**25G SFP28 direct attach cable, 1 m**

**Who needs it**
- Data-centre teams linking a server to a switch in the same or the next rack at 25 Gbit/s. They buy by the hundred and change links live, from the aisle.

**Product**
- A ready-made cable with an SFP28 plug at each end.
- 100,000 cables a year. A low-priced product, so cost matters a great deal.

**Must fit (SFF-8432, SFF-8071)**
- Cage opening 14 × 8.95 mm; ports 14.25 mm apart.
- Stop to nose 47.5 mm. Underside open for the host connector from 37.1 mm, at least 11.9 mm wide.
- Behind the stop: at most 14 wide, 10 long, 2.1 above the body, 1.4 ±0.5 below it.
- Contact tongue 9.2 × 1.0 mm, underside 2.25 mm above the body's, edge 3.2 mm inside the nose; 20 contacts at 0.8 mm.
- The cage's sprung tongue locks on a projection 0.40 to 0.75 mm proud, its holding face 2.45 to 2.65 mm from the stop.

**Targets**
- 950 to 1,050 mm of cable between plugs.
- Locked plug and cable joint each hold a 90 N pull.
- Unlatches with one finger, no tools, at most 12.5 N, and resets itself, even when any lubricant has gone.
- Nothing but cable stands out more than 70 mm from the stop, handles included.
- Earth contact with the cage: 4 to 9 N on each side.
- Lanes 100 ±10 ohm, differential.
- At most 50 mW at each end, from 3.3 V. The host can read type, length and rate.
- At most 80 g.
- 0 to 70 °C.
- Room on top for a label of 20 × 8 mm.

**Maker**
- A cable-assembly firm with its own termination and test lines, and the trade's usual suppliers: turned and milled parts, circuit boards, mouldings, pressings, castings, springs, plating, extrusions, fasteners and bulk cable.

# The design

**What the brief comes down to**

Three loads matter: 90 N on the cable, which must reach the cage's tongue; at most 12.5 N from a finger; and the cage squeezing the earth contacts. Space is tightest behind the stop, where cable, strain relief and release share 10 mm of length. Sizes below run from the stop (y = 0, nose positive) and the body's underside (z = 0).

**Design decisions**

1. **Passive copper.** Optics or a retimer would spend the 50 mW and the price. One metre of twinaxial cable with two shielded 30 AWG pairs needs neither. Only an identification memory draws power, about 15 mW an end.

2. **Two zinc shells, parted at the cable's axis, z = 4.8.** Plated plastic is the cheap alternative. But the locking tooth bears on a floor edge about 1.35 × 0.8 mm: 90 / 1.08 = 83 MPa, around the yield of plain nylon. Zinc carries it. A plug filled with zinc, apart from the connector's opening, would weigh about 40 g, while 80 g less 26 g of cable leaves 27 g a plug, so the shells are cored to walls of about 0.8.

3. **A hood on the bottom shell, rivets only at the rear.** Fasteners at both ends would need front bosses, but the 11 mm card leaves under 0.5 a side in a room 11.95 wide. Instead the bottom shell closes over the nose, and the top shell's tongue, 10 wide and 0.8 thick, hooks 1.2 under it. Two 1.6 rivets, 10 apart, close the rear. Nobody opens the plug, so screws would add only threads and cost.

4. **A tooth that lifts straight up.** Two alternatives lose. A fixed tooth with a wedge that pushes the cage's tongue away makes the finger force depend on every host's tongue. A pivoting latch puts a pin's clearance into the 0.2 mm band for the holding face. Here the floor's window locates the tooth directly, with 0.04 behind it and 0.1 ahead. While the tooth stands upright, its proud face stays between 2.49 and 2.64 before plating.

5. **Slider and ramps.** A 0.4 stainless strip runs under the cable. A 3 mm pull drives two 18° ramps under the latch: 3 × tan 18° = 0.97 of lift for a tooth 0.65 proud. At 12° the lift would be 0.64, which leaves the tooth 0.01 proud.

6. **Separate return springs.** Two springs press the latch down with 0.5 to 0.8 N. They can't be trusted to push the slider home, since an 18° ramp locks once friction passes tan 18° = 0.32. The slider has its own spring, 0.52 N/mm, compressed 1.4 at home and 4.4 when pulled: 0.7 to 2.3 N. The finger feels 2.3 + 0.8 × tan 18° = 2.6 N before friction.

7. **A loose saddle under the cable.** Clamping the cable straight into the bottom shell would make the slider's channel a closed tunnel, and the slider with its handle moulded on couldn't enter it. The saddle bridges the slider and forms the clamp's lower half. Two ribs on each half, about 3.05 long in all after draft, with a 4.7 bore, squeeze the 5.2 screen by a tenth. At an estimated 5 MPa and a friction of 0.4 they hold π × 4.7 × 3.05 × 5 × 0.4 = 90 N. The boot's flange behind the rear wall adds to that.

8. **A ring over the cable.** A bail would have to swing out between crowded ports. A nylon strap starts under the boot, passes round the cable as an oval and ends in a 14 mm ring, which fits the 14.25 pitch. It stands 56.7 from the stop, 59.7 when pulled.

9. **Earth contacts as one sprung collar.** Stainless strip, 0.18 thick, carries 20 fingers round the body, about 14.55 over the side crests. It lies in a seat 0.2 deep, so only the fingers reach the cage. A side finger 3.8 long, pressed in by 0.28, works at 3 × 190,000 × 0.18 × 0.28 / (2 × 3.8²) ≈ 1,000 MPa, so the strip must be spring-hard.

10. **Card and pairs.** A four-layer FR4 card carries the lanes for only about 12 mm between solder joints and contact edge. Each pair lands ground-signal-signal-ground. Two pegs locate the card, and the top shell's feet hold it on ledges outside its copper. Two formers keep the pairs flat, and potting covers the joints.

**How each piece is made**

- *Shells, saddle, latch:* hot-chamber zinc casting, tumbled, plated with copper and nickel. 200,000 of each a year pay for the dies. They need mostly 1 to 2° of draft, and every hollow open to a die half. The tooth's window and the stop lie in one die half, which keeps their distance true.
- *Slider, collar:* 301 strip from progressive dies; the collar is wrapped on a multi-slide. Bend radii are four thicknesses.
- *Rivets:* cold-headed aluminium wire, tails formed by orbital riveting.
- *Pull tab:* PA6 moulded through four holes in the slider's tail.
- *Boot:* TPE moulded on the jacket.
- *Formers:* PA6, with open grooves and no undercut.
- *Label:* polyester, 23 × 9.2, die-cut, in a recess 0.2 deep.
- *Springs:* coiled stainless wire.
- *Card:* etched, drilled and routed in panels, with a bevelled contact edge.
- *Bought:* cable, card components, copper foil tape, potting, and hook-and-loop ties.

**Building a plug on a cable that already carries its handle**

1. Cut the cable, thread on both tabs with their sliders, and mould the boots on the whole jacket.
2. Strip the ends, fold the braid back, and wind on the foil.
3. Solder the cards, transmit to receive; glue the formers on and pot the joints.
4. Lay the greased slider and its spring in the bottom shell, then the saddle and the latch.
5. Lay in card and boot; stand the two springs in the latch.
6. Hook the top shell under the hood, swing it shut, and set the rivets.
7. Push the collar on from the nose, sprung open on a guide shoe, until it drops into its seat.
8. Program, test, label, coil and tie.

**Check against the brief**

Several changes called for below aren't in the model yet; its window and guides, for one, still let the tooth tilt.

| Target | Verdict |
|---|---|
| Cage, stop and port pitch | Met: body 13.55 × 8.55, nose at 47.5, rear block 13.9 wide and 10 long, ring 14 wide; rivets reach 1.7 above and below the body |
| Connector opening, contact tongue | Tongue met: 9.2 × 1.0, underside at 2.25, edge 3.2 inside the nose. Its 20 contacts at 0.8 aren't drawn yet. Opening to be tested: 12.1 wide at the underside, and 12.1 − 2 × 7.7 × tan 0.6° = 11.94 at the roof before plating. The top shell opens as wide and square as the hood, since the 1° draft of its other rooms would bring it to about 11.85, and their rounded inside corners would take more. 11.94 is only 0.04 to spare, so the die must allow for plating and casting spread, and the plated width is still to be gauged |
| Locking projection | Missed under a pull: 0.65 proud, and the face of an upright tooth at 2.49 to 2.64, but a tooth that tilts can pass 2.65. Even upright it has only 0.01 to spare at one end, so every die and batch is gauged. Gauging can't stop the tilt: before release the window and guides must hold the tooth closer. Still to be worked out are plays that, after plating, keep a tilted face within 2.65 and yet let 0.5 N of spring bring the tooth home |
| Locked plug holds 90 N | To be tested: zinc carries the average of 83 MPa at the floor's edge, but a tilted tooth bears unevenly, and its peak stress is still to be worked out |
| Cable joint holds 90 N | To be tested: the clamp's estimate is only 90 N, and a warm jacket may relax, so the clamp must first get longer ribs or a tighter bore |
| Unlatch at most 12.5 N, self-reset | To be tested: under 9 N dry by estimate. The dry return is close, with 0.73 N of spring against about 0.56 N of friction, so the slider spring's preload has to be settled together with the tooth's plays |
| Stands out at most 70 mm | Met: 59.7 |
| Earth contact 4 to 9 N a side | To be tested: in a 14 × 8.95 opening, about 8 N on the flanks and nearly 9 N above and below by estimate, so a smaller cage can pass 9. The lower fingers reach about 1,150 MPa there, near the strip's limit. The rise of the fingers above and below must come down |
| Lanes 100 ±10 ohm | To be tested: the potted joint is estimated at 91, near the edge, so its pads and the copper beneath them need working out |
| At most 50 mW an end; host can read type, length and rate | Power met: about 15 mW. Reading to be tested: the memory isn't drawn, and needs a place on the card |
| Cable 950 to 1,050 mm | Met: about 1,020, set at cutting |
| At most 80 g | Met: 69 g |
| 0 to 70 °C | To be tested, with the clamp under load |
| Label 20 × 8 | Met: 23 × 9.2 |
| Low price | Not costed; that has to be done before dies are ordered. The separate saddle and three springs a plug are the price of a light, self-resetting release |

design.py (build123d, millimetres) builds the pieces and their assembly, and ends with product, the parts list, where each made piece names the folder of its shop programs. Its other words: bodies: what moves as one, the first standing still; joins: how the copies of a body hold; joints: a tree, each at 0 in the pose drawn; flexible: thin and springy; stops: copies that meet at the end of a range; followers: pushed along until they touch; springs: their two ends; cables: drawn only; order: each copy with the way it comes from, and how far; show: about six seconds of the product at work; set: formed after fitting; in_place: wound, tied or threaded where it sits; yearly: how many are made in a year; spec: the ratings, loads, sizes and flows of such a product; tools: tool points with their payload.

FILE: design.py
"""25G SFP28 passive direct attach cable, 1 m: two latching plugs on a coiled twinaxial cable."""
from math import atan2, cos, degrees, radians, sin, tan

from build123d import *


# A plug's pieces share one origin: on the body's underside, at the stop. Its nose points to +y.
# Body and opening for the host's connector: SFF-8432
BODY_W, BODY_H, NOSE = 13.55, 8.55, 47.5
REAR_W, REAR, STEP = 13.9, -10, 1.4
OPENING_Y, OPENING_W = 37.1, 12.1
HOOD_Y, SEAM, EDGE_R, REAR_R, REAR_CHAMFER = 41.6, 0.15, 0.4, 0.8, 0.8
NOSE_LEAD, NOSE_DROP, SEAM_LEAD = 1, 0.3, 0.6
TUCK_W, TUCK_L = 10, 1.2  # the top shell's tongue, which bears on the hood from below
LIP_T, LIP_H, LIP_Y, FIT = 0.7, 0.8, 7.5, 0.05  # the top shell's lips lap the side seams
AXIS = 4.8  # height of the cable, where the shells part
WALL, REAR_WALL, FRONT_WALL, RIB, ROOF, ROOM_Y = 0.8, 1, 1.2, 1, 7.7, -3
ROOM_W, REAR_FLOOR, REAR_ROOF = BODY_W - 2 * WALL, 0, ROOF + STEP
DRAFT, BOSS_DRAFT, CORE_DRAFT, OPENING_DRAFT = 1, 1.5, 2, 0.6
UPRIGHT = (Align.CENTER, Align.CENTER, Align.MIN)
LABEL_W, LABEL_L, LABEL_T, LABEL_R, LABEL_Y, RECESS, RECESS_RIM = 9.2, 23, 0.1, 0.5, 25.8, 0.2, 0.6

RIVET_D, RIVET_X, RIVET_Y, HEAD_D, HEAD_H, HEAD_RIM, HEAD_R = 1.6, 5, -5.7, 2.6, 0.6, 0.15, 1.5
DIMPLE_D, DIMPLE_H, DISH_D, DISH_H = 0.8, 0.15, 3.5, 0.3  # each head has a dimple, and sits in a dish
RIVET_HOLE, SINK_D, CROWN, BOSS = 1.8, 2.8, 0.3, 3.2
HEAD_Z = BODY_H + STEP - DISH_H
GRIP = HEAD_Z + STEP

COLLAR_T, COLLAR_Y, BAY_R, BAY_DEPTH = 0.18, 10.8, 16, 0.9
FINGER_GAP, FINGER_ROOT, CREST_Y, TIP_Y, TIP_DROP, TOP_FINGERS, TOP_RISE = 0.27, 4.8, 1, 0.5, 0.06, 8, 0.43
SIDE_FINGERS, FOOT_FINGERS, RISE = 4, 2, 0.53  # the narrower rows rise further
HOOK_X, HOOK_Y, HOOK_W, HOOK_H, HOOK_BACK, HOOK_SLOT = 1.8, 9, 2.4, 1.15, 0.85, 1.4
SEAT_Y, SEAT_DEPTH = COLLAR_Y + 0.1, 0.2  # the band lies under the body's faces
BAY_Y = COLLAR_Y - BAY_DEPTH + BAY_R
COLLAR_X, COLLAR_Z0 = (BODY_W + COLLAR_T) / 2 - SEAT_DEPTH, SEAT_DEPTH - COLLAR_T / 2  # the middle of its strip
COLLAR_Z1, COLLAR_R = BODY_H - COLLAR_Z0, 4 * COLLAR_T
COLLAR = [(HOOK_X, HOOK_H), (HOOK_X, COLLAR_Z0), (COLLAR_X, COLLAR_Z0), (COLLAR_X, COLLAR_Z1)]  # one half
CORNER = COLLAR_R + COLLAR_T / 2  # each row of fingers fills the flat between two corners
TOP_ROW, SIDE_ROW = 2 * (COLLAR_X - CORNER), COLLAR_Z1 - COLLAR_Z0 - 2 * CORNER
FOOT_ROW = TOP_ROW / 2 - HOOK_X - HOOK_BACK
FOOT_X = (TOP_ROW - FOOT_ROW) / 2
FINGER_ROWS = [(0, COLLAR_Z1, 0, TOP_FINGERS, TOP_ROW, TOP_RISE)] + [row for s in (-1, 1) for row in (
    (s * COLLAR_X, BODY_H / 2, s * 90, SIDE_FINGERS, SIDE_ROW, RISE), (s * FOOT_X, COLLAR_Z0, 180, FOOT_FINGERS, FOOT_ROW, RISE))]

# Tooth for the cage's tongue: SFF-8432
TOOTH_Y, TOOTH_W, TOOTH_L, TOOTH_H, TOOTH_TIP, LEAD_IN = 2.5, 2.6, 2.6, 0.65, 1.4, 30
LAND_W, LAND_Y, RIM_TOP = 4.8, 7.4, 1.4  # a land under the floor for that tongue, and a rim that guides the lifted tooth
PLAY, TOOTH_PLAY, SLIDER_PLAY = 0.1, 0.15, 0.15
BACK_PLAY = 0.04
LATCH_W, LATCH_Y0, LATCH_Y1, LATCH_TOP, BRIDGE_TOP, TOWER_W, LIFT = 11.5, 1.8, 6, 5.7, 2.5, 3.2, 1.1
SPRING_D, SPRING_WIRE, SPRING_COILS, SPRING_FREE = 1.5, 0.15, 12, 6.9  # the two press with 0.5 to 0.8 N
POCKET_D, FUNNEL_D, CUP = 1.7, 2.8, 3.8
SPRING_X, SPRING_Y, SPRING_L = (LATCH_W - TOWER_W) / 2, (LATCH_Y0 + LATCH_Y1) / 2, ROOF - BRIDGE_TOP

# Cable clamp: two ribs in the top shell meet two on a saddle, which bridges the slider and carries the boot
CLAMP_D, GROOVE_D, CLAMP_RIBS = 4.7, 5.3, [(-7, -5.8), (-4.4, -2.4)]
SADDLE_W, SILL, SOLE_Y = 11.2, 1.9, -8.6
SADDLE_Y0, SADDLE_Y1 = CLAMP_RIBS[0][0], CLAMP_RIBS[1][1]

# Release: pulling the slider back by its stroke, two ramps lift the latch until the tooth is inside the floor.
SLIDER_W, SLIDER_T, SLIDER_R, TAIL_Y, JOG, JOG_Y, STROKE = 6.4, 0.4, 1.6, -15.4, 30, -0.35, 3
RAMP, RAMP_Y, RAMP_L, FORK_W, FORK_Y, EAR_W, EAR_L = 18, 4.1, 4, 3, 2, 8.2, 2
ANCHOR_D, ANCHORS = 1.6, [(x, y) for x in (-1.4, 1.4) for y in (-13.8, -11.5)]  # the tab is moulded through these holes
GUIDE_W, GUIDE_X, LEG_W, LEG_X, LEG_Y0, LEG_Y1 = 2, 5.3, 1.3, 2.75, -0.6, 1
LOW, HIGH, LATCH_Z = REAR_FLOOR + SLIDER_T / 2, WALL + SLIDER_T / 2, WALL + SLIDER_T
JOG_L, KNEE_Y = (HIGH - LOW) / tan(radians(JOG)), RAMP_Y + SLIDER_T / 2 * tan(radians(RAMP / 2))
SLIDER = [(TAIL_Y, LOW), (JOG_Y - JOG_L, LOW), (JOG_Y, HIGH), (KNEE_Y, HIGH),
          (KNEE_Y + RAMP_L * cos(radians(RAMP)), HIGH + RAMP_L * sin(radians(RAMP)))]
EAR_Y = SADDLE_Y1 - (AXIS - LATCH_Z) * tan(radians(BOSS_DRAFT)) + STROKE  # the ears end the stroke on the saddle
GATE_W, PUNCH_R = SLIDER_W + 2 * PLAY, SLIDER_T / 2

# The slider's own spring lies in its window, from a post of the bottom shell to a pilot, and pushes with 0.7 to 2.3 N
COIL_D, COIL_WIRE, COIL_TURNS, COIL_FREE, COIL_Y, COIL_L = 1.8, 0.22, 10, 7.7, -9.2, 6.3
TROUGH_D, WINDOW_W, PILOT_W, PILOT_L = 2, 2.2, 1, 0.6
WINDOW_Y0, WINDOW_Y1 = REAR + PLAY, COIL_Y + COIL_L

# Cable end and boot
CABLE_D, JACKET_Y = 4.4, -1.2
BRAID_D, BRAID_L, FOIL_D, FOIL_L = 5, 6, 5.2, 5  # the clamp squeezes foil, braid and jacket by a tenth
BOOT_L, BOOT_D, BOOT_END_D, BOOT_BAND = 13.5, 8.8, 7.2, 3.4
GROOVES, GROOVE_W, GROOVE_PITCH, CORE_D, CORE_END_D = 5, 1.1, 1.8, 6.6, 5.7
FLANGE_W, FLANGE_TOP, FLANGE_T, FLAT_Z = 11, 8.9, 1.6, 1.55
BOOT_Y = REAR + REAR_WALL + FLANGE_T

# Pull tab: an oval round the cable, a neck and a finger ring
TAB_T, NECK_W, NECK_R, OVAL_Y, OVAL_W, OVAL_L, ARM_W = 1.2, 5.9, 6, -26.8, 13.8, 24.4, 1.7
EYE_Y, EYE_L, NECK_Y = -27.4, 22.2, -37.3  # the oval's opening ends square at the neck
RING_Y, RING_D, RING_W, RING_H = -49.7, 14, 1, 1.6
SHOE_W, SHOE_T, SHOE_Y0, SHOE_Y1 = 7.8, 1.6, -16.2, -10.3  # the end that is moulded on the slider
TAB_GAP, TAB_R = 0.3, 10  # the neck runs clear of the cable
TAB_Z = AXIS + CABLE_D / 2 + TAB_GAP + TAB_T / 2
TAB = [(SHOE_Y1, LOW), (-19.5, LOW), (-33, TAB_Z), (RING_Y - RING_D, TAB_Z)]

# Paddle card: tongue and pads to SFF-8071, height and reach to SFF-8432
CARD_Z, CARD_T, CARD_EDGE, TONGUE_W, TONGUE_L, PAD_PITCH = 2.25, 1, NOSE - 3.2, 9.2, 7, 0.8
CARD_W, CARD_L, CARD_R, BEVEL, NOTCH_Y, NOTCH_D = 11, 30, 0.6, 0.3, 33.5, 2
LEDGE_X, LEDGE_W, TRACK_GAP = 4.7, 1.5, 0.3  # the shells touch the card only outside its copper
CARD_TOP, CLAMP_YS = CARD_Z + CARD_T, (16, OPENING_Y - RIB / 2)
PAIR_W, PAIR_H, PAIR_X, PAIR_END, WIRE_D, WIRE_END = 2.4, 0.9, 2.4, 30, 0.255, 32.2  # 30 AWG
STACK_X, STACK_Z, SPREAD_Y0, SPREAD_Y1, DRAIN_X = 0.65, 0.55, 4, 12.5, 1.05  # each pair has a drain wire on either side
POT_W, POT_Y0, POT_Y1, POT_H = 8.4, 28.4, 33.2, 1.4
PAIR_Z, WIRE_Z = CARD_TOP + PAIR_H / 2, CARD_TOP + WIRE_D / 2
FORMER_W, FORMER_L, FORMER_H, FORMER_YS, PEG_D, PEG_HOLE = 8.8, 3.6, 1.9, (17, 26), 1.3, 1.5

TIE_L, TIE_T, TIE_RIBS, TIE_RIB, STRANDS = 10.8, 1.1, 8, 0.35, CABLE_D + 0.05
LYING = CABLE_D / 2 + TIE_T + TIE_RIB
PLUG_X, PLUG_Y, TOE_IN = 78, 117, 1.5
HEEL_Y = RIVET_Y + RIVET_D / 2
DIP = degrees(atan2(STEP + CROWN, NOSE - NOSE_LEAD - HEEL_Y))
PLUGS = [Pos(side * PLUG_X, PLUG_Y) * Rot(0, 0, side * TOE_IN) * Pos(0, HEEL_Y) * Rot(-DIP, 0, 0) * Pos(0, -HEEL_Y, STEP + CROWN)
         for side in (-1, 1)]
TIES = [Pos(x, y, LYING + STRANDS / 2 * sin(radians(roll))) * Rot(0, 0, turn) * Rot(0, -roll, 0)
        for x, y, turn, roll in ((-80.7, 13.7, -2.5, 30), (84.4, -3, 0, 105))]
ARCH = [(77, 41.5), (52.5, 73), (4.5, 89), (-45.5, 74.5), (-72, 42.5)]
CLIMB = [(-81.8, -7, LYING), (-79.4, -7, LYING + 3.8)]
BOW = [(-78, -23.5), (-62, -56), (-29.5, -80.5), (7, -87.5), (43.5, -77), (76, -40.5)]


def both(x, y=0):
    return [(-x, y), (x, y)]


def pad(width, y0, y1, z0, z1, draft=CORE_DRAFT, x=0, r=0, mode=Mode.ADD):
    """A drafted block or pocket that narrows from z0 to z1; with x, one on each side."""
    with BuildSketch() as plan:
        with Locations(both(x, (y0 + y1) / 2) if x else (0, (y0 + y1) / 2)):
            RectangleRounded(width, y1 - y0, r) if r else Rectangle(width, y1 - y0)
    return drafted(plan.sketch, z0, z1, draft, mode)


def pins(d, x, y, z0, z1, draft=CORE_DRAFT, mode=Mode.ADD):
    """Two drafted pegs or cored holes, d across at their narrow end z1."""
    with BuildSketch() as plan:
        with Locations(both(x, y)):
            Circle(d / 2 + abs(z1 - z0) * tan(radians(draft)))
    return drafted(plan.sketch, z0, z1, draft, mode)


def drafted(plan, z0, z1, angle, mode=Mode.ADD):
    """The plan drawn from z0 to z1, with its sides leaning in by the angle."""
    up = 1 if z1 > z0 else -1
    solids = [Solid.extrude(Pos(0, 0, z0) * face, (0, 0, z1 - z0)) for face in plan.faces()]
    if angle:
        solids = [s.draft(s.faces().sort_by(Axis.Z)[1:-1], Plane((0, 0, z0), z_dir=(0, 0, up)), angle) for s in solids]
    return add(solids, mode=mode) if mode != Mode.PRIVATE else solids[0]


def barrel(width, y0, y1, z, r=EDGE_R):
    """A length of the body, from the parting to z, with its two long edges rounded."""
    block = pad(width, y0, y1, AXIS, z, DRAFT, mode=Mode.PRIVATE)
    add(block.fillet(r, block.edges().group_by(Axis.Z)[-1 if z > AXIS else 0].filter_by(Axis.Y)))


def room(y0, y1, z, draft, width=ROOM_W):
    """A hollow in a shell, from the parting to its floor or roof z, with round inside corners."""
    block = pad(width, y0, y1, AXIS, z, draft, r=0.7, mode=Mode.PRIVATE)
    return block.fillet(0.3, block.edges().group_by(Axis.Z)[-1 if z > AXIS else 0])


def strip(points, t, r):
    """The section of a strip, t thick, whose middle runs through points with bends of inner radius r."""
    with BuildLine() as middle:
        FilletPolyline(points, radius=r + t / 2)
    edge = middle.wire().offset_2d(t / 2, side=Side.LEFT, closed=False)
    other = middle.wire().offset_2d(t / 2, side=Side.RIGHT, closed=False)
    ends = [Edge.make_line(*(e.vertices().sort_by_distance(p)[0] for e in (edge, other))) for p in (points[0], points[-1])]
    return Face(Wire([*edge.edges(), *other.edges(), *ends]))


def across(y):
    """The plane across the cable at y; its normal points away from the nose."""
    return Plane((0, y, AXIS), x_dir=(1, 0, 0), z_dir=(0, -1, 0))


def bore(d, y0, y1):
    """A round seat on the cable's axis."""
    with BuildSketch(across(y1)) as seat:
        Circle(d / 2)
    extrude(seat.sketch, y1 - y0, mode=Mode.SUBTRACT)


def finger(rise):
    """The middle of an EMI finger, from the band to its tip: y, and rise over the band."""
    return [(FINGER_ROOT + 0.5, 0), (FINGER_ROOT, 0), (CREST_Y, rise), (TIP_Y, rise - TIP_DROP)]


def tooth(grow=0):
    """The tooth's plan; grown, its window, which is closer at the ends than at the flanks."""
    with BuildSketch() as plan:
        Polygon((-TOOTH_W / 2, TOOTH_Y), (TOOTH_W / 2, TOOTH_Y), (TOOTH_TIP / 2, TOOTH_Y + TOOTH_L),
                (-TOOTH_TIP / 2, TOOTH_Y + TOOTH_L), align=None)
        if grow:
            offset(amount=grow, kind=Kind.INTERSECTION)
            with Locations((0, TOOTH_Y - BACK_PLAY)):
                Rectangle(LAND_W, BACK_PLAY + TOOTH_L + PLAY, align=(Align.CENTER, Align.MIN), mode=Mode.INTERSECT)
    return plan.sketch


def opening(mode=Mode.SUBTRACT):
    """The room under the hood for the host's connector."""
    return pad(OPENING_W, OPENING_Y, NOSE + 2, 0, ROOF, OPENING_DRAFT, mode=mode)


def rear_gate(mode=Mode.SUBTRACT):
    """The notch in the bottom shell's rear wall, for the boot's neck, the saddle's sill and the slider."""
    return pad(GATE_W + 0.2, REAR - 2, REAR + 2, AXIS, REAR_FLOOR, DRAFT, mode=mode)


def boot_step(mode=Mode.SUBTRACT):
    """The room over the saddle's sill, for the boot's neck and flange."""
    return pad(NOSE, -NOSE, SADDLE_Y0, AXIS, SILL, BOSS_DRAFT, mode=mode)


def half_shell(side, length, rooms):
    """What both shells have: rear block, collar seat, body, their rooms and the rivet bosses."""
    end, face, inner, rear_inner = (-1, BODY_H, ROOF, REAR_ROOF) if side > 0 else (0, 0, WALL, REAR_FLOOR)
    with BuildPart() as shell:
        pad(REAR_W, REAR, AXIS * tan(radians(DRAFT)), AXIS, face + side * STEP, DRAFT)
        fillet(shell.edges().sort_by(Axis.Z)[4:8].sort_by(Axis.Y)[:2], REAR_R)
        rim = shell.edges().group_by(Axis.Z)[end]
        chamfer(rim.sort_by(Axis.Y)[-1], REAR_CHAMFER if side > 0 else EDGE_R)
        fillet(shell.edges().group_by(Axis.Z)[end].sort_by(Axis.Y)[:-1], EDGE_R)
        barrel(BODY_W - 2 * SEAT_DEPTH, -0.9, SEAT_Y + 1, face - side * SEAT_DEPTH, COLLAR_R)
        barrel(BODY_W, SEAT_Y, length, face)
        add(room(REAR + REAR_WALL, -REAR_WALL, rear_inner, CORE_DRAFT), mode=Mode.SUBTRACT)
        add([room(y0, y1, inner, DRAFT, width) for y0, y1, width in rooms], mode=Mode.SUBTRACT)
        pad(BOSS, RIVET_Y - BOSS / 2, RIVET_Y + BOSS / 2, rear_inner, AXIS, BOSS_DRAFT, x=RIVET_X - PLAY, r=0.6)
        pins(RIVET_HOLE, RIVET_X, RIVET_Y, face + side * STEP, AXIS, DRAFT, Mode.SUBTRACT)
    return shell.part


def make_bottom_shell():
    with BuildPart() as shell:
        add(half_shell(-1, NOSE, [(ROOM_Y, OPENING_Y - FRONT_WALL, ROOM_W)]))
        # hood over the nose, with its lead-in
        barrel(BODY_W, HOOD_Y, NOSE, BODY_H)
        with BuildSketch(Plane.YZ):
            Polygon((NOSE - NOSE_LEAD, BODY_H), (NOSE, BODY_H - NOSE_DROP), (NOSE, BODY_H), align=None)
            Polygon((HOOD_Y, BODY_H), (HOOD_Y, BODY_H - SEAM), (HOOD_Y + SEAM, BODY_H), align=None)
            Polygon((NOSE - NOSE_LEAD, 0), (NOSE, 0), (NOSE, NOSE_LEAD), align=None)
        extrude(amount=BODY_W, both=True, mode=Mode.SUBTRACT)
        opening()
        # lead-in for the collar's hooks and the cage's tongue
        with BuildSketch(Plane.YZ):
            Polygon((OPENING_Y - HOOK_H - 0.2, 0), (OPENING_Y + 0.1, 0), (OPENING_Y + 0.1, HOOK_H + 0.2), align=None)
        extrude(amount=HOOK_X + 1, both=True, mode=Mode.SUBTRACT)
        pad(ROOM_W, OPENING_Y - 2, OPENING_Y + 1, AXIS, CARD_Z - TRACK_GAP, DRAFT, mode=Mode.SUBTRACT)
        rear_gate()
        # room for the slider's jog, and the trough and post of its spring
        with BuildSketch(Plane.YZ), Locations((JOG_Y + 2 * PLAY, WALL)):
            Polygon((0, 0), (-JOG_L, 0), (-JOG_L, LOW - HIGH), align=None)
        extrude(amount=GATE_W / 2 + PLAY, both=True, mode=Mode.SUBTRACT)
        with BuildSketch(Plane.XZ.offset(-COIL_Y)), Locations((0, LOW)):
            Circle(TROUGH_D / 2)
        extrude(amount=-COIL_L - 2 * PLAY, mode=Mode.SUBTRACT)
        pad(COIL_D, WINDOW_Y0, COIL_Y, REAR_FLOOR, LOW + COIL_D / 2, DRAFT)
        # ledges and pegs for the card
        for y0, y1 in ((CLAMP_YS[0] - RIB, CLAMP_YS[0] + RIB), (NOTCH_Y - LEDGE_W, OPENING_Y - PLAY / 2)):
            pad(LEDGE_W, y0, y1, WALL, CARD_Z, x=LEDGE_X + LEDGE_W / 2)
        pins(NOTCH_D - 3 * FIT, CARD_W / 2, NOTCH_Y, WALL, CARD_TOP)
        # guides of the latch, and the window for its tooth, with land and rim
        for y in (LATCH_Y0 - PLAY - RIB, LATCH_Y1 + PLAY):
            pad(GUIDE_W, y, y + RIB, WALL, AXIS, DRAFT, x=GUIDE_X)
        pad(LAND_W, -PLAY, LAND_Y, SEAT_DEPTH, 0)
        window = drafted(tooth(TOOTH_PLAY), 0, WALL, DRAFT, Mode.SUBTRACT)
        y = window.vertices().group_by(Axis.Z)[-1].sort_by(Axis.Y)[-1].Y
        pad(TOOTH_W, y, y + RIB, WALL, RIM_TOP, DRAFT)
        # slots that follow the collar's hooks, and countersinks for the rivets
        with BuildSketch(Plane.XZ.offset(-HOOK_Y)):
            with Locations(both(HOOK_X + CORNER - HOOK_SLOT / 2)):
                Rectangle(HOOK_SLOT, 2 * WALL)
            with Locations(both(HOOK_X + CORNER, SEAT_DEPTH + COLLAR_R)):
                Circle(COLLAR_R - FIT, mode=Mode.SUBTRACT)
        extrude(amount=HOOK_W / 2 + PLAY, both=True, mode=Mode.SUBTRACT)
        with Locations(Plane.XY.offset(-STEP)), Locations(both(RIVET_X, RIVET_Y)):
            Cone(SINK_D / 2, RIVET_D / 2, (SINK_D - RIVET_D) / 2, align=UPRIGHT, mode=Mode.SUBTRACT)
    return shell.part

def make_top_shell():
    (a, b), front, narrow = CLAMP_YS, HOOD_Y - SEAM, ROOM_W - 2 * (LIP_T + FIT)
    with BuildPart() as shell:
        add(half_shell(1, front, [(ROOM_Y, LIP_Y, ROOM_W), (0, a - RIB / 2, narrow), (a + RIB / 2, b - RIB / 2, narrow)]))
        # the connector's opening, as wide and square as under the hood
        pad(OPENING_W - 2 * AXIS * tan(radians(OPENING_DRAFT)), OPENING_Y, NOSE, AXIS, ROOF, OPENING_DRAFT, mode=Mode.SUBTRACT)
        pad(LABEL_W + 2 * RECESS_RIM, LABEL_Y - LABEL_L / 2 - RECESS_RIM, LABEL_Y + LABEL_L / 2 + RECESS_RIM,
            BODY_H, BODY_H - RECESS, 10, r=0.8, mode=Mode.SUBTRACT)
        # lead-in at the seam, the lobe in the collar's bay, and the rivets' dishes
        with BuildSketch(Plane.YZ):
            Polygon((front - SEAM_LEAD, BODY_H), (front, BODY_H - NOSE_DROP), (front, BODY_H), align=None)
        extrude(amount=BODY_W, both=True, mode=Mode.SUBTRACT)
        with BuildSketch() as lobe:
            with Locations((0, BAY_Y)):
                Circle(BAY_R - PLAY)
            Rectangle(BODY_W, 2 * (SEAT_Y + PLAY), mode=Mode.INTERSECT)
        drafted(lobe.sketch, BODY_H - SEAT_DEPTH, BODY_H, CORE_DRAFT)
        with Locations(Plane.XY.offset(HEAD_Z)), Locations(both(RIVET_X, RIVET_Y)):
            Cone(DISH_D / 2 - DISH_H, DISH_D / 2, DISH_H, align=UPRIGHT, mode=Mode.SUBTRACT)
        # tongue that hooks under the hood, and lips inside both seams
        pad(TUCK_W, HOOD_Y - TUCK_L, HOOD_Y + TUCK_L, ROOF, ROOF - WALL)
        pad(LIP_T, LIP_Y, b, AXIS, AXIS - LIP_H, x=(narrow + LIP_T) / 2)
        # the feet of two bulkheads bear on the card, over its ledges
        for y, arch in zip(CLAMP_YS, (ROOF - RIB, CARD_TOP + TRACK_GAP)):
            pad(ROOM_W - 2 * PLAY, y - RIB / 2, y + RIB / 2, AXIS, CARD_TOP, DRAFT)
            pad(2 * LEDGE_X, y - RIB, y + RIB, CARD_TOP, arch, mode=Mode.SUBTRACT)
        # spring cups with funnels, which also stop the latch
        pad(CUP, SPRING_Y - CUP / 2, SPRING_Y + CUP / 2, ROOF, LATCH_TOP + LIFT, x=SPRING_X + PLAY, r=EDGE_R)
        pins(POCKET_D, SPRING_X, SPRING_Y, LATCH_TOP + LIFT, ROOF, mode=Mode.SUBTRACT)
        with Locations(Plane.XY.offset(LATCH_TOP + LIFT)), Locations(both(SPRING_X, SPRING_Y)):
            Cone(FUNNEL_D / 2, POCKET_D / 2, (FUNNEL_D - POCKET_D) / 2, align=UPRIGHT, mode=Mode.SUBTRACT)
        # legs that hold the slider's front down
        pad(LEG_W, LEG_Y0, LEG_Y1, ROOF, LATCH_Z + SLIDER_PLAY, BOSS_DRAFT, x=LEG_X)
        # two ribs over the braid, and the seat of the boot's neck
        for y0, y1 in CLAMP_RIBS:
            pad(2 * (RIVET_X - PLAY) - RIVET_HOLE, y0, y1, REAR_ROOF, AXIS, BOSS_DRAFT)
        bore(CLAMP_D, SADDLE_Y0, SADDLE_Y1)
        bore(GATE_W, REAR, REAR + 1.5)
    return shell.part


def make_saddle():  # it stands on four feet that embrace the rivet bosses
    boss = BOSS / 2 + FIT - (AXIS - REAR_FLOOR) * tan(radians(BOSS_DRAFT))  # from a boss's middle to the saddle, at the top
    with BuildPart() as saddle:
        pad(2 * (RIVET_X - PLAY - boss), REAR, SADDLE_Y1 - 1, AXIS, REAR_FLOOR, BOSS_DRAFT)
        for y0, y1 in ((SOLE_Y, RIVET_Y - boss), (RIVET_Y + boss, SADDLE_Y1)):
            pad(SADDLE_W, y0, y1, AXIS, REAR_FLOOR, BOSS_DRAFT, r=EDGE_R)
        boot_step()
        # half of the clamp, with a groove that the braid swells into
        bore(CLAMP_D, REAR, SADDLE_Y1)
        bore(GROOVE_D, CLAMP_RIBS[0][1], CLAMP_RIBS[1][0])
        # channel for the slider and its jog, and the roof over its spring
        with BuildSketch(Plane.YZ), Locations((JOG_Y - STROKE - 2 * PLAY, REAR_FLOOR + SLIDER_T + SLIDER_PLAY)):
            Polygon((REAR, -1), (STROKE, -1), (STROKE, HIGH - LOW), (0, HIGH - LOW), (-JOG_L, 0), (REAR, 0), align=None)
        extrude(amount=GATE_W / 2 + FIT, both=True, mode=Mode.SUBTRACT)
        pad(TROUGH_D + PLAY, REAR, SADDLE_Y1, REAR_FLOOR, LOW + TROUGH_D / 2, mode=Mode.SUBTRACT)
    return saddle.part


def make_latch():  # two spring towers on a bridge under the pairs, with the tooth
    with BuildPart() as latch:
        pad(LATCH_W, LATCH_Y0, LATCH_Y1, BRIDGE_TOP, LATCH_Z, DRAFT)
        # the face that the ramps slide on, under the springs; beside it, the full depth runs between the guides
        with BuildSketch(Plane.YZ) as cam, Locations((RAMP_Y, LATCH_Z)):
            Polygon((-1, -1), (RAMP_L, -1), (RAMP_L, RAMP_L * tan(radians(RAMP))), (0, 0), (-1, 0), align=None)
            fillet(cam.vertices().sort_by_distance((RAMP_Y, LATCH_Z))[0], SLIDER_R)
        extrude(amount=SLIDER_W / 2 + 4 * PLAY, both=True, mode=Mode.SUBTRACT)
        pad(TOWER_W, LATCH_Y0, LATCH_Y1, BRIDGE_TOP, LATCH_TOP, DRAFT, x=SPRING_X)
        pins(POCKET_D, SPRING_X, SPRING_Y, LATCH_TOP, BRIDGE_TOP, BOSS_DRAFT, Mode.SUBTRACT)
        drafted(tooth(), LATCH_Z + 4 * PLAY, -TOOTH_H, DRAFT)
        with BuildSketch(Plane.YZ):
            tip = TOOTH_Y + TOOTH_L
            Polygon((tip - TOOTH_H / tan(radians(LEAD_IN)), -TOOTH_H), (tip, -TOOTH_H), (tip, 0), align=None)
        extrude(amount=TOOTH_W, both=True, mode=Mode.SUBTRACT)
    return latch.part


def make_spring(d=SPRING_D, wire=SPRING_WIRE, length=SPRING_L):  # its coils are drawn as a tube
    with BuildPart() as spring:
        with BuildSketch():
            Circle(d / 2)
            Circle(d / 2 - wire, mode=Mode.SUBTRACT)
        extrude(amount=length)
    return spring.part


def make_slider_spring():
    return make_spring(COIL_D, COIL_WIRE, COIL_L)


def slider_window():
    """Corners of the spring's window, with the pilot in its front edge."""
    half = [(WINDOW_W / 2, WINDOW_Y0), (WINDOW_W / 2, WINDOW_Y1), (PILOT_W / 2, WINDOW_Y1), (PILOT_W / 2, WINDOW_Y1 - PILOT_L)]
    return half + [(-x, y) for x, y in half[::-1]]


def make_slider():  # its window stops on the post and its ears on the saddle; its two prongs turn up as ramps
    with BuildPart() as slider:
        with BuildSketch(Plane.YZ):
            add(strip(SLIDER, SLIDER_T, SLIDER_R))
        extrude(amount=SLIDER_W / 2, both=True)
        pad(EAR_W, EAR_Y, EAR_Y + EAR_L, WALL, LATCH_Z, 0, r=PUNCH_R)
        with BuildSketch() as holes:
            Polygon(*slider_window(), align=None)
            fillet(holes.vertices(), PUNCH_R)
            with Locations((0, FORK_Y)):
                RectangleRounded(FORK_W, 8, PUNCH_R, align=(Align.CENTER, Align.MIN))
            with Locations(ANCHORS):
                Circle(ANCHOR_D / 2)
        extrude(amount=AXIS, both=True, mode=Mode.SUBTRACT)
    return slider.part


def make_pull_tab():
    with BuildPart() as tab:
        # the strap starts under the boot, rises on both sides of the cable and ends on top of it
        with BuildSketch(Plane.YZ):
            add(strip(TAB, TAB_T, TAB_R))
        extrude(amount=RING_D, both=True)
        with BuildSketch() as plan:
            with Locations((0, RING_Y)):
                Rectangle(NECK_W, SHOE_Y1 - 1 - RING_Y, align=(Align.CENTER, Align.MIN))
                Circle(RING_D / 2 - RING_W / 2)
            with Locations((0, OVAL_Y)):
                Ellipse(OVAL_W / 2, OVAL_L / 2)
            corners = plan.vertices().filter_by_position(Axis.Y, RING_Y + 1, SHOE_Y1 - 2)
            fillet(corners.filter_by(lambda v: abs(abs(v.X) - NECK_W / 2) < 0.01), NECK_R)
            with Locations((0, EYE_Y)):
                Ellipse(OVAL_W / 2 - ARM_W, EYE_L / 2, mode=Mode.SUBTRACT)
            with Locations((0, NECK_Y)):
                Rectangle(NECK_W - 1, ARM_W, align=(Align.CENTER, Align.MAX))
            with Locations((0, RING_Y)):
                Circle(RING_D / 2 - RING_W * 0.6, mode=Mode.SUBTRACT)
        extrude(amount=RING_D, both=True, mode=Mode.INTERSECT)
        with BuildSketch(Plane.YZ):
            with Locations((RING_Y + (RING_D - RING_W) / 2, TAB_Z + (RING_H - TAB_T) / 2)):
                RectangleRounded(RING_W, RING_H, 0.3)
        revolve(axis=Axis((0, RING_Y, 0), (0, 0, 1)))
        shoe = pad(SHOE_W, SHOE_Y0, SHOE_Y1, LOW - SHOE_T / 2, LOW + SHOE_T / 2, 0, r=0.5, mode=Mode.PRIVATE)
        add(shoe.fillet(0.15, shoe.edges().filter_by(Plane.XY)))
        add(make_slider(), mode=Mode.SUBTRACT)
    return tab.part


def make_collar():
    sections = {rise: Plane.YZ * strip(finger(rise), COLLAR_T, COLLAR_R) for rise in (TOP_RISE, RISE)}
    with BuildPart() as collar:
        with BuildSketch(Plane.XZ.offset(-COLLAR_Y)):
            add(strip(COLLAR + [(-x, z) for x, z in COLLAR[::-1]], COLLAR_T, COLLAR_R))
        extrude(amount=COLLAR_Y - FINGER_ROOT)
        # the shallow bay in the front edge, on top
        with BuildSketch(Plane.XY.offset(AXIS)), Locations((0, BAY_Y)):
            Circle(BAY_R)
        extrude(amount=AXIS, mode=Mode.SUBTRACT)
        # underneath, only the hooks turn up
        with BuildSketch():
            Rectangle(2 * (HOOK_X + HOOK_BACK), 2 * SEAT_Y)
            with Locations((0, HOOK_Y)):
                Rectangle(BODY_W, HOOK_W, mode=Mode.SUBTRACT)
        extrude(amount=HOOK_H, both=True, mode=Mode.SUBTRACT)
        for x, z, turn, count, row, rise in FINGER_ROWS:
            leaf = extrude(sections[rise], (row / count - FINGER_GAP) / 2, both=True, mode=Mode.PRIVATE)
            with Locations(Pos(x, 0, z) * Rot(0, turn, 0)), GridLocations(row / count, 0, count, 1):
                add(leaf)
    return collar.part


def make_rivet(tail=0):
    """As set; with a tail, the straight blank that runs so far past the shells. The origin is under the head."""
    r, sink = RIVET_D / 2, (SINK_D - RIVET_D) / 2
    end = [(r, -GRIP - tail), (0, -GRIP - tail)] if tail else [
        (r, sink - GRIP), (SINK_D / 2, -GRIP), (r, -GRIP - CROWN), (0, -GRIP - CROWN)]
    with BuildPart() as rivet:
        with BuildSketch(Plane.XZ):
            with BuildLine():
                Polyline((HEAD_D / 2, HEAD_RIM), (HEAD_D / 2, 0), (r, 0), *end, (0, HEAD_H - DIMPLE_H), (DIMPLE_D / 2, HEAD_H), (r, HEAD_H))
                RadiusArc((r, HEAD_H), (HEAD_D / 2, HEAD_RIM), HEAD_R)
            make_face()
        revolve(axis=Axis.Z)
    return rivet.part


def make_label():
    with BuildPart() as label:
        with BuildSketch():
            RectangleRounded(LABEL_W, LABEL_L, LABEL_R)
        extrude(amount=LABEL_T)
    return label.part


def make_boot():
    def radius(y, d0, d1):
        return (d0 + (d1 - d0) * (REAR - y) / BOOT_L) / 2

    lean, end, wall = 0.06, REAR - BOOT_L, REAR + REAR_WALL  # lean: the draft of each flank
    outline = [(CABLE_D / 2, wall + 0.5), (GATE_W / 2, wall + 0.5), (GATE_W / 2, REAR), (BOOT_D / 2, REAR - lean)]
    for k in range(GROOVES):
        a = REAR - BOOT_BAND - k * GROOVE_PITCH
        b = a - GROOVE_W
        outline += [(radius(a, BOOT_D, BOOT_END_D), a), (radius(a, CORE_D, CORE_END_D), a - lean),
                    (radius(b, CORE_D, CORE_END_D), b + lean), (radius(b, BOOT_D, BOOT_END_D), b)]
    with BuildPart() as boot:
        with BuildSketch(Plane.XY.offset(AXIS)):
            Polygon(*outline, (BOOT_END_D / 2, end + 0.3), (BOOT_END_D / 2 - 0.3, end + lean), (CABLE_D / 2, end), align=None)
        revolve(axis=Axis((0, 0, AXIS), (0, 1, 0)))
        # flange and neck bear on the rear wall and lie on the saddle's sill; a flat clears the tab's end
        for z in (SILL, FLANGE_TOP):
            pad(FLANGE_W, wall, BOOT_Y, AXIS, z, r=0.5)
        pad(GATE_W + 0.1, REAR + 0.1, BOOT_Y - 0.2, AXIS, SILL, DRAFT)
        pad(BOOT_D, REAR - 2 * lean, BOOT_Y, SILL, 0, mode=Mode.SUBTRACT)
        pad(BOOT_D, end, REAR, FLAT_Z, 0, mode=Mode.SUBTRACT)
        bore(CABLE_D, end, BOOT_Y)
    return boot.part


def make_card():  # tongue to SFF-8071
    with BuildPart() as card:
        with BuildSketch() as plan:
            with Locations((0, CARD_EDGE - CARD_L)):
                Rectangle(CARD_W, CARD_L - TONGUE_L, align=(Align.CENTER, Align.MIN))
                Rectangle(TONGUE_W, CARD_L, align=(Align.CENTER, Align.MIN))
            fillet(plan.vertices().group_by(Axis.Y)[1].sort_by(Axis.X)[1:3], CARD_R)
            with Locations(both(CARD_W / 2, NOTCH_Y)):
                Circle(NOTCH_D / 2, mode=Mode.SUBTRACT)
            with Locations([(0, y) for y in FORMER_YS]):
                Circle(PEG_HOLE / 2, mode=Mode.SUBTRACT)
        extrude(amount=CARD_T)
        chamfer(card.edges().group_by(Axis.Y)[-1].filter_by(Axis.X), BEVEL)
    return card.part


def make_former():
    with BuildPart() as former:
        pad(FORMER_W, -FORMER_L / 2, FORMER_L / 2, 0, FORMER_H, r=0.6)
        with BuildSketch(Plane.XZ):
            with Locations(both(PAIR_X)):
                RectangleRounded(PAIR_W, 2 * PAIR_H, PAIR_H / 2)
        extrude(amount=FORMER_L, both=True, mode=Mode.SUBTRACT)
        with BuildSketch():
            Circle(PEG_D / 2)
        extrude(amount=-0.9 * CARD_T)
    return former.part


def sleeve(outer, inner, y, length):
    with BuildPart() as tube:
        with BuildSketch(across(y)):
            Circle(outer / 2)
            if inner:
                Circle(inner / 2, mode=Mode.SUBTRACT)
        extrude(amount=length)
    return tube.part


def make_braid():  # folded back over the jacket
    return sleeve(BRAID_D, CABLE_D, JACKET_Y, BRAID_L)


def make_foil():
    return sleeve(FOIL_D, BRAID_D, JACKET_Y - BRAID_L + FOIL_L, FOIL_L)


def make_pairs():  # the two foil-wrapped pairs leave the jacket one over the other, drawn solid
    with BuildPart() as pairs:
        add(sleeve(CABLE_D - 0.4, 0, JACKET_Y + 0.8, 0.8))
        for side in (-1, 1):
            x, z, end = side * STACK_X, AXIS + side * STACK_Z, side * PAIR_X
            with BuildLine():
                FilletPolyline((x, JACKET_Y, z), (x, SPREAD_Y0, z), (end, SPREAD_Y1, PAIR_Z), (end, PAIR_END, PAIR_Z), radius=15)
            with BuildSketch(across(JACKET_Y)), Locations((x, z - AXIS)):
                SlotOverall(PAIR_W, PAIR_H)
            sweep()
    return pairs.part


def make_wire(d=WIRE_D):  # the bare end of a conductor or drain, from its pair down to its solder pad
    drop = WIRE_Z - PAIR_Z
    with BuildPart() as wire:
        with BuildLine():
            FilletPolyline((0, 0, 0), (0, 0.2, 0), (0, 0.8, drop), (0, WIRE_END - PAIR_END, drop), radius=0.3)
        with BuildSketch(Plane.XZ):
            Circle(d / 2)
        sweep()
    return wire.part


def wire_ends(x):
    """Where the wires that lie x to each side of their pair's middle leave it."""
    return [Pos(side * PAIR_X + k * x, PAIR_END, PAIR_Z) for side in (-1, 1) for k in (-1, 1)]


def make_potting():  # a bead over the pairs' ends and all solder joints
    wire = make_wire(WIRE_D + FIT)
    with BuildPart() as bead:
        pad(POT_W, POT_Y0, POT_Y1, CARD_TOP, CARD_TOP + POT_H, 0, r=1)
        fillet(bead.edges().group_by(Axis.Z)[-1], 0.7)
        with BuildSketch(across(PAIR_END)), Locations(both(PAIR_X, CARD_TOP - AXIS)):
            RectangleRounded(PAIR_W, 2 * PAIR_H, PAIR_H / 2)
        extrude(amount=PAIR_END - POT_Y0, mode=Mode.SUBTRACT)
        with Locations(wire_ends(PAD_PITCH / 2) + wire_ends(DRAIN_X)):
            add(wire, mode=Mode.SUBTRACT)
    return bead.part


def make_jacket():  # the cable's end inside the boot and the shells, drawn solid
    return sleeve(CABLE_D, 0, JACKET_Y, JACKET_Y - REAR + BOOT_L)


def make_tie():
    pitch = TIE_L / TIE_RIBS
    with BuildPart(mode=Mode.PRIVATE) as rib:
        with BuildSketch(Plane.XZ):
            SlotCenterToCenter(STRANDS, 2 * LYING)
        extrude(amount=pitch / 2, both=True)
        chamfer(rib.edges().filter_by(Plane.XZ), TIE_RIB)
    with BuildPart() as tie:
        with GridLocations(0, pitch, 1, TIE_RIBS):
            add(rib.part)
        with BuildSketch(Plane.XZ):
            SlotCenterToCenter(STRANDS, CABLE_D)
        extrude(amount=TIE_L, both=True, mode=Mode.SUBTRACT)
    return tie.part


def copies(piece, *places):
    """The piece at these places in the left plug, then in the right one."""
    return [plug * place * piece for plug in PLUGS for place in places or [Pos()]]

if __name__ == "__main__":
    tie = make_tie()
    assembly = Compound(children=[
        *copies(make_bottom_shell()),  # Bottom shell
        *copies(make_top_shell()),  # Top shell
        *copies(make_saddle()),  # Cable saddle
        *copies(make_rivet(), *(Pos(x, y, HEAD_Z) for x, y in both(RIVET_X, RIVET_Y))),  # Rivet
        *copies(make_collar()),  # EMI spring collar
        *copies(make_latch()),  # Latch
        *copies(make_spring(), *(Pos(x, y, BRIDGE_TOP) for x, y in both(SPRING_X, SPRING_Y))),  # Return spring
        *copies(make_slider_spring(), Pos(0, COIL_Y, LOW) * Rot(-90, 0, 0)),  # Slider spring
        *copies(make_slider()),  # Release slider
        *copies(make_pull_tab()),  # Pull tab
        *copies(make_card(), Pos(0, 0, CARD_Z)),  # Paddle card
        *copies(make_former(), *(Pos(0, y, CARD_TOP) for y in FORMER_YS)),  # Pair former
        *copies(make_boot()),  # Boot
        *copies(make_label(), Pos(0, LABEL_Y, BODY_H - RECESS)),  # Label
        *copies(make_foil()),  # Shield foil
        *copies(make_jacket()),  # Cable end
        *copies(make_braid()),  # Cable braid
        *copies(make_pairs()),  # Cable pairs
        *copies(make_wire(), *wire_ends(PAD_PITCH / 2)),  # Conductor
        *copies(make_wire(), *wire_ends(DRAIN_X)),  # Drain wire
        *copies(make_potting()),  # Potting
        *[place * tie for place in TIES],  # Tie
    ])

TWINAX = "twinaxial cable, 2 shielded pairs 30 AWG with 2 drains each, 100 ohm, 4.4 mm"


def at(plug, x, y, z):
    return list((PLUGS[plug - 1] * Pos(x, y, z)).position)


def way(plug, x, y, z):
    return list(Vector(at(plug, x, y, z)) - PLUGS[plug - 1].position)


def cable_run():
    """Points and directions along the cable: straight in plugs and ties, in easy curves between them."""
    def straight(place, x, y0, y1, z=0):
        return Edge.make_line(*((place * Pos(x, y, z)).position for y in (y0, y1)))

    s, h = STRANDS / 2, TIE_L / 2
    runs = [straight(PLUGS[0], 0, JACKET_Y, OVAL_Y - OVAL_L / 2, AXIS), straight(TIES[0], -s, h, -h), straight(TIES[1], -s, -h, h),
            straight(TIES[0], s, h, -h), straight(TIES[1], s, -h, h), straight(PLUGS[1], 0, OVAL_Y - OVAL_L / 2, JACKET_Y, AXIS)]
    under, arch, over = ([(*p, z) for p in half] for half, z in ((BOW, LYING), (ARCH, LYING), (BOW, LYING + STRANDS)))
    turns = [[], [CLIMB[0], *under], arch, [CLIMB[1], *over], []]
    spots = [(runs[0], 0)]
    for a, points, b in zip(runs, turns, runs[1:]):
        curve = Spline(a @ 1, *points, b @ 0, tangents=(a % 1, b % 0), tangent_scalars=(1, 1))
        count = round(curve.length / 15)
        spots += [(curve, k / count) for k in range(count + 1)]
    return [["frame", list(edge @ u), list(edge % u)] for edge, u in [*spots, (runs[-1], 1)]]


def held(n):
    """What plug n's pieces are joined by."""
    two, four = (2 * n - 1, 2 * n), range(4 * n - 3, 4 * n + 1)
    return [[f"Boot-{n}", f"Cable end-{n}", "overmould"], [f"Pull tab-{n}", f"Release slider-{n}", "overmould"],
            [f"Shield foil-{n}", f"Cable braid-{n}", "glue"], [f"Label-{n}", f"Top shell-{n}", "glue"],
            [f"EMI spring collar-{n}", f"Bottom shell-{n}", "snap"],
            [f"Top shell-{n}", f"Shield foil-{n}", "clamp"],  # rivets, not screws, draw it down on the saddle
            [f"Potting-{n}", f"Paddle card-{n}", "glue"],
            *([f"Rivet-{k}", f"Bottom shell-{n}", "stake"] for k in two),
            *([f"Pair former-{k}", f"Paddle card-{n}", "glue"] for k in two),
            *([f"Drain wire-{k}", f"Paddle card-{n}", "solder"] for k in four),
            *([f"Conductor-{k}", f"Paddle card-{n}", "solder"] for k in four)]


def steps(n):
    """How plug n is built on its end of the cable."""
    two, four, up = (2 * n - 1, 2 * n), range(4 * n - 3, 4 * n + 1), way(n, 0, 0, 1)
    stripped = [f"Cable braid-{n}", f"Cable pairs-{n}", *(f"{wire}-{k}" for wire in ("Conductor", "Drain wire") for k in four)]
    return [{"group": f"terminated end {n}", "steps": [
                {"put": [f"Cable end-{n}", *stripped]},
                {"put": [f"Boot-{n}"], "from": way(n, 0, -1, 0), "travel": 25},  # moulded on the jacket before that is stripped
                {"put": [f"Shield foil-{n}"], "in_place": "wound"},
                {"put": [f"Paddle card-{n}"], "from": way(n, 0, 0, -1), "travel": 10},
                {"put": [f"Pair former-{k}" for k in two], "from": up, "travel": 10},
                {"put": [f"Potting-{n}"], "in_place": "poured"}]},
            {"group": f"release {n}", "steps": [
                {"put": [f"Release slider-{n}"]},
                {"put": [f"Pull tab-{n}"], "from": way(n, 0, -1, 0), "travel": 10},  # moulded in place on the tail
                {"put": [f"Slider spring-{n}"], "path": [way(n, 0, WINDOW_Y0 - COIL_Y, 0), way(n, 0, 0, 5)]}]},
            {"put": [f"Bottom shell-{n}"], "from": way(n, 0, 0, -1), "travel": 20},
            {"put": [f"@release {n}"], "from": up, "travel": 15},
            {"put": [f"Cable saddle-{n}"], "from": up, "travel": 15},
            {"put": [f"Latch-{n}"], "from": up, "travel": 15},
            # the tab was threaded on the bare cable, whose end stands up through the oval until now
            {"put": [f"@terminated end {n}"], "path": [way(n, 0, 0, 4.3), way(n, 0, -3.5, 0), [0, 0, 15]]},
            {"put": [f"Return spring-{k}" for k in two], "from": up, "travel": 10},
            {"put": [f"Top shell-{n}"], "turn": {"at": at(n, 0, HOOD_Y, BODY_H), "axis": way(n, 1, 0, 0), "angle": -15},
             "path": [way(n, 0, -2, 0), [0, 0, 15]]},
            {"put": [f"Rivet-{k}" for k in two], "from": up, "travel": 15},
            {"put": [f"EMI spring collar-{n}"], "from": way(n, 0, 1, 0), "travel": 50},  # sprung open on a guide shoe, until it drops into its seat
            {"put": [f"Label-{n}"], "from": up, "travel": 10}]


ENDS = (1, 2)
product = {
    "name": "25G SFP28 direct attach cable, 1 m",
    "yearly": 100000,
    "pieces": {
        "Bottom shell": {"folder": "bottom_shell", "material": "zinc", "finish": "nickel"},
        "Top shell": {"folder": "top_shell", "material": "zinc", "finish": "nickel"},
        "Cable saddle": {"folder": "saddle", "material": "zinc", "finish": "nickel"},
        "Rivet": {"folder": "rivet", "material": "aluminium 5052-H32", "finish": "aluminium", "set": True},
        "EMI spring collar": {"folder": "collar", "material": "stainless spring steel 301", "finish": "stainless steel", "flexible": True},
        "Latch": {"folder": "latch", "material": "zinc", "finish": "nickel"},
        "Return spring": {"folder": "spring", "material": "stainless steel 304", "finish": "stainless steel"},
        "Slider spring": {"folder": "slider_spring", "material": "stainless steel 304", "finish": "stainless steel"},
        "Release slider": {"folder": "slider", "material": "stainless spring steel 301", "finish": "stainless steel"},
        "Pull tab": {"folder": "pull_tab", "material": "PA6", "finish": "black plastic", "flexible": True},
        "Paddle card": {"folder": "card", "material": "FR4", "finish": "green plastic"},
        "Pair former": {"folder": "former", "material": "PA6", "finish": "clear"},
        "Boot": {"folder": "boot", "material": "TPE", "finish": "black rubber"},
        "Label": {"folder": "label", "material": "PET", "finish": "white plastic"},
        "Shield foil": {"bought": "copper foil tape 5 mm with conductive adhesive", "material": "copper", "finish": "copper", "flexible": True},
        "Potting": {"bought": "UV-curing acrylate adhesive", "material": "acrylic", "finish": "clear"},
        # these five and the run under "cables" are one cable; only its two ends are pieces
        "Cable end": {"bought": TWINAX, "material": "TPE", "finish": "black rubber"},
        "Cable braid": {"bought": TWINAX, "material": "copper", "finish": "tin", "flexible": True},
        "Cable pairs": {"bought": TWINAX, "material": "HDPE", "finish": "#3a8fd0 plastic"},
        "Conductor": {"bought": TWINAX, "material": "copper", "finish": "silver"},
        "Drain wire": {"bought": TWINAX, "material": "copper", "finish": "tin"},
        "Tie": {"bought": "hook-and-loop cable tie 11 mm", "material": "fabric", "finish": "black plastic", "grams": 0.4},
    },
    "bodies": {"frame": ["Bottom shell-1"],
               **{f"slider {n}": [f"Release slider-{n}", f"Pull tab-{n}"] for n in ENDS},
               **{f"latch {n}": [f"Latch-{n}"] for n in ENDS}},
    "joins": [*held(1), *held(2)],
    "joints": [joint for n in ENDS for joint in (
        {"name": f"pull {n}", "type": "slide", "on": "frame", "moves": f"slider {n}", "at": at(n, 0, 0, HIGH), "axis": way(n, 0, -1, 0), "range": [0, STROKE]},
        {"name": f"tooth {n}", "type": "slide", "on": "frame", "moves": f"latch {n}", "at": at(n, 0, SPRING_Y, BRIDGE_TOP), "axis": way(n, 0, 0, 1), "range": [0, LIFT]})],
    "stops": [{"joint": f"{joint} {n}", "at": end, "between": [f"{a}-{n}", f"{b}-{n}"]} for n in ENDS for joint, end, a, b in (
        ("pull", 0, "Release slider", "Bottom shell"), ("pull", STROKE, "Release slider", "Cable saddle"), ("tooth", LIFT, "Latch", "Top shell"))],
    "followers": [{"joint": f"tooth {n}", "between": [f"Latch-{n}", f"Release slider-{n}"], "toward": -1} for n in ENDS],
    "springs": [*({"copy": f"Return spring-{2 * n - 1 + k}", "from": [f"latch {n}", at(n, x, y, BRIDGE_TOP)], "to": ["frame", at(n, x, y, ROOF)]}
                  for n in ENDS for k, (x, y) in enumerate(both(SPRING_X, SPRING_Y))),
                *({"copy": f"Slider spring-{n}", "from": ["frame", at(n, 0, COIL_Y, LOW)], "to": [f"slider {n}", at(n, 0, WINDOW_Y1, LOW)]}
                  for n in ENDS)],
    "cables": [{"d": CABLE_D, "finish": "black rubber", "through": cable_run()}],
    "order": [*steps(1), *steps(2), {"put": ["Tie-1", "Tie-2"], "in_place": "wound"}],
    "show": [{"move": {f"pull {n}": to for n in ends}, "seconds": 1} for ends in ([1], [2], ENDS) for to in (STROKE, 0)],
    "spec": {"mates": [["Bottom shell-1", "SFP module"], ["Bottom shell-2", "SFP module"]],
             "swap": {"pull": way(1, 0, -1, 0), "grip": "Pull tab-1", "release": "pull 1", "tools": False},
             "work": [{"drive": f"pull {n}", "by": "finger", "out": f"tooth {n}", "travel": 0.95} for n in ENDS],
             "loads": [{"on": "Latch-1", "newtons": 90, "way": way(1, 0, 1, 0), "at": at(1, 0, TOOTH_Y, -TOOTH_H / 2)},
                       {"on": "Cable end-1", "newtons": 90, "way": way(1, 0, -1, 0), "at": at(1, 0, REAR - BOOT_L, AXIS)},
                       {"joint": "pull 1", "newtons": 12.5}],
             "volts": 3.3, "watts": 0.03, "grams": 69},  # 26 of the grams are the run under "cables"
}
